**Loose ring snaffle, 125 mm**

**Who and why**
- Riders want a mild bit for horses that fuss or go dry in the mouth. It should lie quietly on the tongue and invite the horse to chew.
- The product is a loose ring snaffle: the cheek rings run freely through the ends of the mouthpiece. Rein pull reaches the mouth without leverage.

**Fit**
- Width between the rings, pulled straight: 125 mm, within 2 mm.
- Thickness at the thick ends, beside the rings: 16 mm, within 0.5 mm.
- Rings 70 to 95 mm across the outside, so that they stay out of the mouth and clear of the bridle's other fittings.
- Cheek straps and reins 10 to 19 mm wide buckle round the rings.

**Movement**
- Each ring runs right round and swings at least 90° each way, without pinching the lip.
- The mouthpiece wraps the tongue in a shallow curve, with no sharp peak towards the palate. Each end swings back at least 45° from straight.

**Loads and mass**
- A hard rein pull of 300 N leaves no lasting bend.
- At 1,500 N, ring to ring, nothing comes apart.
- No more than 250 g.

**Environment**
- Saliva, chewing and daily rinsing.
- No rust, no flaking surface, no harmful metals, no dirt traps, no sharp edges.
- A taste over the tongue that encourages chewing.

**Business**
- 5,000 a year.
- Works cost up to €18, for a shop price near €60.

# The design

**What pulls on it**

I treat the bit as a chain. A rein pulls a ring, the ring pulls the mouthpiece, and the far ring holds against the cheek. Two loads size it: 300 N with no lasting bend, and 1,500 N without parting. Since it lives in a mouth, every edge also has to be round and every joint has to rinse clean.

**A shallow curve instead of a peak**

A single joint is the cheapest way to let the mouthpiece bend. With both halves folded back 45°, though, its middle stands 62.5 × sin 45° = 44 mm proud of the ends. That is the peak the brief forbids. With a short link in the middle and joints 23.75 mm either side of centre, the same fold gives (62.5 − 23.75) × sin 45° = 27 mm, with a broad top. I choose two joints.

Each joint could be a fork and pin, but a pin has ends to work loose and a crevice to hold dirt. Two closed eyes, linked like chain, need no fastener and rinse through. They stand square to each other, so each joint also rocks in the second plane. The cannons, the two tapered bars either side of the link, have eyes 18 mm outside with a 9 mm hole. The link's eyes are of 5 mm round section with a 7 mm hole. The cannon's eye is 4.5 mm thick, so it runs in that hole with 2.5 mm to spare, and the link's wire has 4 mm in the cannon's.

At 1,500 N the mean stress is low. Two 4.5 mm square sides with 2 mm rounds give about 34 mm² in the cannon's eye, or 45 MPa. The link's eye has 39 mm², or 38 MPa.

**Taste on top, steel underneath**

Copper gives the taste. Plating would be chewed through, so it has to be solid. A one-piece copper link is tempting, but at 300 N its eye would see a bending moment of 0.318 × 300 × 6 = 570 N·mm. On 5 mm wire that is about 47 MPa, roughly where soft copper starts to yield, and the eyes would wear as well.

I split the link instead. A 316 stainless core runs from eye to eye and takes pull and wear, and a copper half-moon sits on its back where the tongue feels it. The steel under the copper is 10.5 mm wide and 4.2 mm thick at mid-length, about 31 mm². Its centre lies 2.9 mm off the line of pull, so 300 N gives about 70 MPa even if the copper carries nothing. At 1,500 N the mean is 49 MPa.

The copper is 8.7 mm thick at the crest and ends bluntly, about 2.5 mm thick, against two steel shoulders. Rivets would leave a gap for saliva. I braze the whole seat with a silver alloy that contains nickel and no cadmium. The copper stays bare, without lacquer.

**Rings that stay round**

For a ring pulled across its diameter, the bending moment is 0.318 × force × radius. At 300 N and 40 mm radius that is 3,820 N·mm, and in 5.5 mm wire it makes 234 MPa. A cast or annealed 316 ring, with a proof stress near 200 MPa, would start to go oval. Hard-drawn wire has at least 600 MPa. The weld softens it locally, so I swage the seam cold and estimate 450 MPa there, still to be tested.

Wire of 4.5 mm would reach 427 MPa, which leaves the seam almost no margin. Wire of 6.5 mm would add about 38 g to the pair and use up the mass limit. So it is 5.5 mm wire on an 80 mm circle, 85.5 mm outside. A 19 mm strap lies almost flat on the inside, which bows only 1.2 mm over that width.

**The hole the ring runs through**

The bore is 7.5 mm at its waist, 2 mm over the wire. In a straight bore the curved ring would bear on the two lips, scraping them and catching. I curve the wall to 30 mm radius, tighter than the ring's inside at 37.25 mm. Six millimetres from the waist the wall has fallen back 0.61 mm and the ring only 0.49 mm, so the ring bears on the waist at any swing. The lips are rounded 0.8 mm.

The wide mouths need metal round them, so the head is a little fuller than a circle there. It is 16 mm thick square to the bore and 16.2 mm across the shoulders. Fuller shoulders would carry the mouths better, but at 17.3 mm they would stand 0.8 mm over the brief's upper limit; 16.2 mm leaves 0.3 mm for the spread of the castings. Even a round head would keep about 75 mm² of steel beside the bore, a mean of 20 MPa at 1,500 N. From the head the cannon tapers to a neck of about 10 mm, which is still thick enough to feed the eye when it is cast.

**Making 5,000 a year for €18**

The cost aim decides the cannon's process. Milling a tapered head, a curved bore and a rounded eye from bar takes many passes, and everything still needs polishing. Forging leaves flash in the eye. Investment casting gives the whole form nearly finished, and one casting serves both sides. The die parts in the plane of the eye, and two slides form the bore, each drawing out from the waist.

One eye at each joint must open for assembly. I open the cannon's, because its weld can be turned away from the copper and the braze. Its outer half is cast 45° open, with a gap of about 5.8 mm for the link's 5 mm wire. Closing it stretches the outside from 11.25 mm radius over 135° to 9 mm over 180°, about 7 per cent, which annealed 316 takes easily.

The link core is investment cast with both eyes closed. Its gate sits on the seat, where the copper hides the ground spot. The copper is hot pressed from 12 mm rod and trimmed. The rings are bent from wire and butt welded. I buy in wire, rod, braze and filler; there are no bought components.

**Order of assembly**

1. Press the copper onto its seat, braze, pickle and blend it to the steel.
2. Polish the bores and the insides of the eyes while they can be reached.
3. Hook each cannon across the link, turn it into line, press its eye shut and TIG weld the seam from both cheeks.
4. Thread each ring with its last quarter twisted aside, close it, butt weld it, trim and swage the seam, and true the ring.
5. Dress the seams, buff, degrease and passivate in citric acid.
6. Gauge the width, work every joint and pull-test samples.

**Check against the brief**

- **Width:** met. 125 mm nominal, 126 mm with all play taken up.
- **Thickness:** met. 16.0 mm square to the bore and 16.2 mm across the shoulders. Over the bore's mouths it falls to about 12 mm, because the ring's passage takes the metal away there, as in any loose ring bit; the thickness is gauged on the solid beside them.
- **Ring size and straps:** met. 85.5 mm outside, 74.5 mm inside.
- **Ring movement:** the swing is met, at 173° each way. The wire has 2 mm of clearance to run right round, but a ring can still catch when dry and cocked. Free running and lip pinching are to be tested; the widened mouths help the first and may not help the second.
- **Mouthpiece:** met. Each end folds past 90°, and the link gives the shallow curve.
- **300 N:** met by calculation for a straight pull, with the ring the worst at 234 MPa; the strength of its seam is to be tested. With the mouthpiece wrapped round the tongue, it is to be tested. The bore's waist may bed in slightly under a hard pull.
- **1,500 N:** to be tested. Mean stress in the mouthpiece stays below 50 MPa, but without the copper's help the link's arched bar would see about 350 MPa and bend. The rings won't keep their shape: they take a set from about 580 N and fold oval near the full load. Stopping that needs much thicker wire, which the mass limit rules out.
- **Mass:** met, about 210 g.
- **Saliva, rinsing and taste:** 316 steel, bare copper, filled seat, no plating. Harmful metals: none specified, as the braze has no cadmium. Dirt traps and sharp edges: none as drawn. The eyes and bores are open to rinsing, with rounds of 2 mm on the cannons' eyes and 0.8 mm at the bores. Corrosion at the braze and welds, and the horse's response, are to be tested.
- **Cost:** not costed. The shared cannon casting, pressed copper and wire rings serve it, but castings, brazing, the four welds and polishing must be priced against the €18 before release.

design.py (build123d, millimetres) builds the pieces and their assembly, and ends with product, the parts list, where each made piece names the folder of its shop programs. Its other words: bodies: what moves as one, the first standing still; joins: how the copies of a body hold; joints: a tree, each at 0 in the pose drawn; order: each copy with the way it comes from, and how far; show: about six seconds of the product at work; stands: false if it is held, hung or bolted down; set: formed after fitting; slack: loose by nature, but captive; yearly: how many are made in a year; spec: the ratings, loads, sizes and flows of such a product; turn: leaves its place by turning.

FILE: design.py
"""Double-jointed loose ring snaffle with a copper half-moon link."""
from functools import cache
from math import acos, atan2, cos, hypot, isclose, radians, sin

from build123d import *


MOUTH_WIDTH = 125
HOLD_PULL = 1500  # newtons, ring to ring, without parting, though the rings go oval; a hard pull on a rein is 300

# Ring: one turn of hard-drawn wire, butt welded after threading, its seam swaged cold to harden it
RING_D = 80  # on the wire's centre
RING_WIRE = 5.5
RING_PROOF = 600  # MPa, the least proof stress of the wire as drawn
RING_SWING = 173  # each way about the bore, until it meets the link
RING_THREADING = 195  # degrees that it is turned through the bore, until its seam lies opposite

# Cannon: its eye is cast just open, closed round the link's eye and TIG welded
HEAD_D = 16
BORE_D = 7.5  # at the waist of the bore, which widens to both mouths
BORE_CURVE = 30  # radius of its wall, a little tighter than the ring, so that the ring bears on the waist
BORE_LIP = 0.8  # rounds both mouths
EYE_X = 31.5  # from the middle of the mouthpiece
EYE_TO_HEAD = 34
TAPER = [  # sections from the neck to the tip: distance from the eye, thickness, fullness (1 is a circle)
    (15, 11, 1),
    (17, 11.5, 1),
    (20, 12.3, 1),
    (23.5, 13.2, 1.1),
    (27, 14.2, 1.1),
    (30.5, 15.4, 1.1),
    (EYE_TO_HEAD, HEAD_D, 1.06),  # shoulders just full enough to help carry the mouths of the bore, 16.2 across
    (37.5, 14.4, 1.1),
    (40, 10.6, 1.1),
    (41.5, 5.6, 1),
    (42, 1, 1),
]
EYE_TO_NECK = 11
NECK_D = 10
NECK_BLEND = 8
EYE_D = 18
EYE_HOLE = 9
EYE_THICK = 4.5
EYE_ROUND = 2
CHEEK_SLOPE = 17  # the eye's flats rise to the neck
CHEEK_BLEND = 15
HOOK_OPEN = 45  # degrees by which the eye's outer half is cast open, to pass the link's wire
HOOK_TURN = 94  # degrees out of line at which its gap faces the link's wire
SEAM_GAP = 1  # root gap of the closed eye's double V
SEAM_LAND = 1
SEAM_BEVEL = 30  # on both ends, open to both cheeks

# Link: one steel casting from eye to eye, bare along its underside, with a half-moon of solid copper brazed on its back
LINK_WIRE = 5
LINK_HOLE = 7
ARCH = [  # oval sections from the crest to the shoulder: x, underside, top, width
    (0, 0.8, 13.7, 14),
    (3, 0.7, 13, 14),
    (6, 0.3, 11.9, 13.8),
    (9, -0.2, 10.4, 13.5),
    (12, -1, 8.5, 13),
    (14.5, -1.8, 6.6, 12.5),
    (17, -2.6, 4.6, 12),
]
NOSE = [(18.5, -2.6, 3.2, 11), (19.5, -1.2, 1.2, 9)]  # the steel shoulder runs out into the eye
NOSE_BLEND = 1.5
SEAT_TOP = 5  # the crowned back of the steel bar, which the copper straddles
SEAT_R = 48  # along the link
SEAT_CROWN = 8  # radius across it
SEAT_ANGLE = 38  # between the two shoulders that hold the copper's ends
SEAT_ROUND = 1  # at the foot of each shoulder
JOINT_PLAY = 0.25  # between the tips of two eyes, and between ring and bore
LINK_ROLL = -14

RING_X = (MOUTH_WIDTH + RING_WIRE + RING_D) / 2
BORE_X = MOUTH_WIDTH / 2 + RING_WIRE + JOINT_PLAY - BORE_D / 2  # pulled straight, the ring lies at the bore's outer wall
EYE_TO_BORE = BORE_X - EYE_X
LINK_EYE_X = EYE_X - EYE_HOLE / 2 + JOINT_PLAY - LINK_HOLE / 2
SEAT_CENTRE = (0, 0, SEAT_TOP - SEAT_R)
SHOULDER_LEAN = radians(SEAT_ANGLE / 2)
EYE_R = (EYE_D + EYE_HOLE) / 4  # on the wire's centre
HOOK_R = EYE_R * 180 / (180 - HOOK_OPEN)  # the same, as cast
AXIS_Z = (RING_D + RING_WIRE) / 2


def both_sides(rows):
    """The link's sections from one end to the other."""
    return [(-x, *rest) for x, *rest in rows[:0:-1]] + rows


@cache
def link_body():
    """The outer form of the link, steel and copper flush with each other."""
    with BuildPart() as link:
        for x, low, high, width in both_sides(ARCH + NOSE):
            with BuildSketch(Plane.YZ.offset(x)):
                with Locations((0, (low + high) / 2)):
                    Ellipse(width / 2, (high - low) / 2)
        loft()
        with PolarLocations(LINK_EYE_X, 2):
            Torus((LINK_HOLE + LINK_WIRE) / 2, LINK_WIRE / 2)
        arch = link.faces().filter_by(GeomType.BSPLINE)
        eyes = link.faces().filter_by(GeomType.TORUS)
        fillet([edge for edge in eyes.edges() if edge in arch.edges()], NOSE_BLEND)
    return link.part


@cache
def over_seat():
    """The room above the bar's back and between its shoulders."""
    with BuildPart() as room:
        with BuildSketch(Plane(SEAT_CENTRE, x_dir=(0, 1, 0), z_dir=(cos(SHOULDER_LEAN), 0, sin(SHOULDER_LEAN)))):
            with Locations((0, SEAT_R - SEAT_CROWN)):
                Rectangle(ARCH[0][3] + 1, 3 * SEAT_CROWN, align=(Align.CENTER, Align.MIN))
                Circle(SEAT_CROWN, mode=Mode.SUBTRACT)
        revolve(axis=Axis(SEAT_CENTRE, (0, 1, 0)), revolution_arc=SEAT_ANGLE)
        fillet(room.edges().filter_by(GeomType.CIRCLE).filter_by(lambda edge: isclose(edge.radius, SEAT_CROWN)), SEAT_ROUND)
    return room.part


def make_link_core():
    with BuildPart() as core:
        add(link_body())
        add(over_seat(), mode=Mode.SUBTRACT)
    return core.part


def make_copper_arch():
    with BuildPart() as arch:
        add(link_body())
        add(over_seat(), mode=Mode.INTERSECT)
    return arch.part


def make_cannon():
    neck = (EYE_TO_NECK, NECK_D / 2)
    tangent = atan2(NECK_D / 2, EYE_TO_NECK) + acos(EYE_D / 2 / hypot(*neck))
    on_eye = (EYE_D / 2 * cos(tangent), EYE_D / 2 * sin(tangent))
    eye_tip, taper_x, taper_r = (-EYE_D / 2, 0), TAPER[0][0], TAPER[0][1] / 2
    with BuildPart() as cannon:
        # The swell of the eye and the neck
        with BuildSketch() as outline:
            with BuildLine():
                RadiusArc(eye_tip, on_eye, EYE_D / 2)
                Polyline(on_eye, neck, (taper_x, taper_r), (taper_x, 0), eye_tip)
            make_face()
            fillet(outline.vertices().sort_by_distance(neck)[0], NECK_BLEND)
        revolve(axis=Axis.X)

        # Taper and head
        for x, thickness, fullness in TAPER:
            with BuildSketch(Plane.YZ.offset(x)):
                with BuildLine():
                    r = thickness / 2
                    for u, v in ((r, r), (-r, r), (-r, -r), (r, -r)):
                        Bezier((u, 0), (u, v), (0, v), weights=[1, fullness * cos(radians(45)), 1])
                make_face()
        loft()

        # Two cheeks flatten the eye and run out in a point at the neck
        with BuildSketch(Plane.XZ):
            with BuildLine():
                blend = CenterArc((0, EYE_THICK / 2 + CHEEK_BLEND), CHEEK_BLEND, 270, CHEEK_SLOPE)
                ramp = PolarLine(blend @ 1, EYE_D, CHEEK_SLOPE)
                Polyline(ramp @ 1, (-EYE_D, EYE_D), (-EYE_D, EYE_THICK / 2), blend @ 0)
            make_face()
            mirror(about=Plane.XZ)
        extrude(amount=EYE_D, both=True, mode=Mode.SUBTRACT)
        fillet(cannon.edges(Select.NEW).filter_by(GeomType.LINE, reverse=True), EYE_ROUND)

        # Eye hole
        Hole(EYE_HOLE / 2)
        wall = cannon.faces().filter_by(GeomType.CYLINDER).filter_by(lambda face: isclose(face.radius, EYE_HOLE / 2))
        fillet(wall.edges().filter_by(GeomType.LINE, reverse=True), EYE_ROUND)

        # Square to it the ring's bore, a bell mouth to each side
        with BuildSketch():
            with Locations((EYE_TO_BORE, 0)):
                Rectangle(BORE_D, HEAD_D + 2, align=(Align.MIN, Align.CENTER))
            with Locations((EYE_TO_BORE + BORE_D / 2 + BORE_CURVE, 0)):
                Circle(BORE_CURVE, mode=Mode.SUBTRACT)
        revolve(axis=Axis((EYE_TO_BORE, 0, 0), (0, 1, 0)), mode=Mode.SUBTRACT)
        fillet(cannon.edges(Select.NEW), BORE_LIP)
    return cannon.part


def make_ring():
    with BuildPart() as ring:
        Torus(RING_D / 2, RING_WIRE / 2)
    return ring.part


if __name__ == "__main__":
    ring, cannon = make_ring(), make_cannon()
    link_place = Location((0, 0, AXIS_Z), (LINK_ROLL, 0, 0))
    assembly = Compound(children=[
        link_place * make_link_core(),  # Link core-1
        link_place * make_copper_arch(),  # Copper arch-1
        Location((-EYE_X, 0, AXIS_Z), (90, 180, 0)) * cannon,  # Cannon-1
        Location((EYE_X, 0, AXIS_Z), (90, 0, 0)) * cannon,  # Cannon-2
        Location((-RING_X, 0, AXIS_Z), (90, 180, 0)) * ring,  # Ring-1
        Location((RING_X, 0, AXIS_Z), (90, 0, 0)) * ring,  # Ring-2
    ])

SIDES = [("left", 1, -1), ("right", 2, 1)]  # name, number of its copies, way along X
STEEL = {"material": "stainless steel 316", "finish": "polished stainless steel"}  # low-carbon 316L, for welding


def pose(swing, fold):
    move = {}
    for (side, _, _), ring_angle, cannon_angle in zip(SIDES, swing, fold):
        move |= {f"{side} swing": ring_angle, f"{side} joint.turn": cannon_angle}
    return {"move": move, "seconds": 1.2}


product = {
    "name": "Loose ring snaffle with copper half-moon link",
    "yearly": 5000,
    "pieces": {
        "Link core": {"folder": "link_core", **STEEL},
        "Copper arch": {"folder": "copper_arch", "material": "copper", "finish": "copper"},
        "Cannon": {"folder": "cannon", **STEEL, "set": True},
        "Ring": {"folder": "ring", **STEEL, "set": True},
    },
    "bodies": {
        "link": ["Link core-1", "Copper arch-1"],
        **{f"{side} cannon": [f"Cannon-{n}"] for side, n, _ in SIDES},
        **{f"{side} ring": [f"Ring-{n}"] for side, n, _ in SIDES},
    },
    # The four welds each close a piece on itself and stand in its "set" step
    # The copper is torch brazed over its whole seat, with a silver alloy that holds nickel and no cadmium
    "joins": [["Copper arch-1", "Link core-1", "solder"]],
    "joints": [
        *[{"name": f"{side} joint", "type": "ball", "on": "link", "moves": f"{side} cannon", "slack": True,
           "at": [way * LINK_EYE_X, 0, AXIS_Z], "axis": [0, -way * sin(radians(LINK_ROLL)), way * cos(radians(LINK_ROLL))]}
          for side, _, way in SIDES],
        *[{"name": f"{side} swing", "type": "hinge", "on": f"{side} cannon", "moves": f"{side} ring", "slack": True,
           "at": [way * BORE_X, 0, AXIS_Z], "axis": [0, 0, way], "range": [-RING_SWING, RING_SWING]}
          for side, _, way in SIDES],
    ],
    "order": [
        {"put": ["Link core-1"]},
        {"put": ["Copper arch-1"], "from": [0, 0, 1], "travel": 20},
        # A cannon is hooked on across the link, with the gap of its eye ahead, and then turned into line
        *[{"put": [f"Cannon-{n}"], "from": [way, 0, 0], "travel": 30,
           "turn": {"at": [way * EYE_X, 0, AXIS_Z + EYE_R - HOOK_R], "axis": [0, way, 0], "angle": HOOK_TURN}}
          for _, n, way in SIDES],
        *[{"put": [f"Ring-{n}"], "from": [way, 0, 0], "travel": 30,
           "turn": {"at": [way * RING_X, 0, AXIS_Z], "axis": [0, -way, 0], "angle": RING_THREADING}}
          for _, n, way in SIDES],
    ],
    "show": [
        pose(swing=(-90, -90), fold=(0, 0)),
        pose(swing=(-45, -45), fold=(-45, -45)),
        pose(swing=(-80, -35), fold=(-10, -55)),
        pose(swing=(-35, -80), fold=(-55, -10)),
        pose(swing=(0, 0), fold=(0, 0)),
    ],
    "stands": False,
    "spec": {
        "size": [2 * RING_X + RING_D + RING_WIRE, None, RING_D + RING_WIRE],
        "grams": 210,
        "loads": [{"on": f"Ring-{n}", "newtons": HOLD_PULL, "way": [way, 0, 0], "at": [way * (RING_X + RING_D / 2), 0, AXIS_Z]}
                  for _, n, way in SIDES],
    },
}
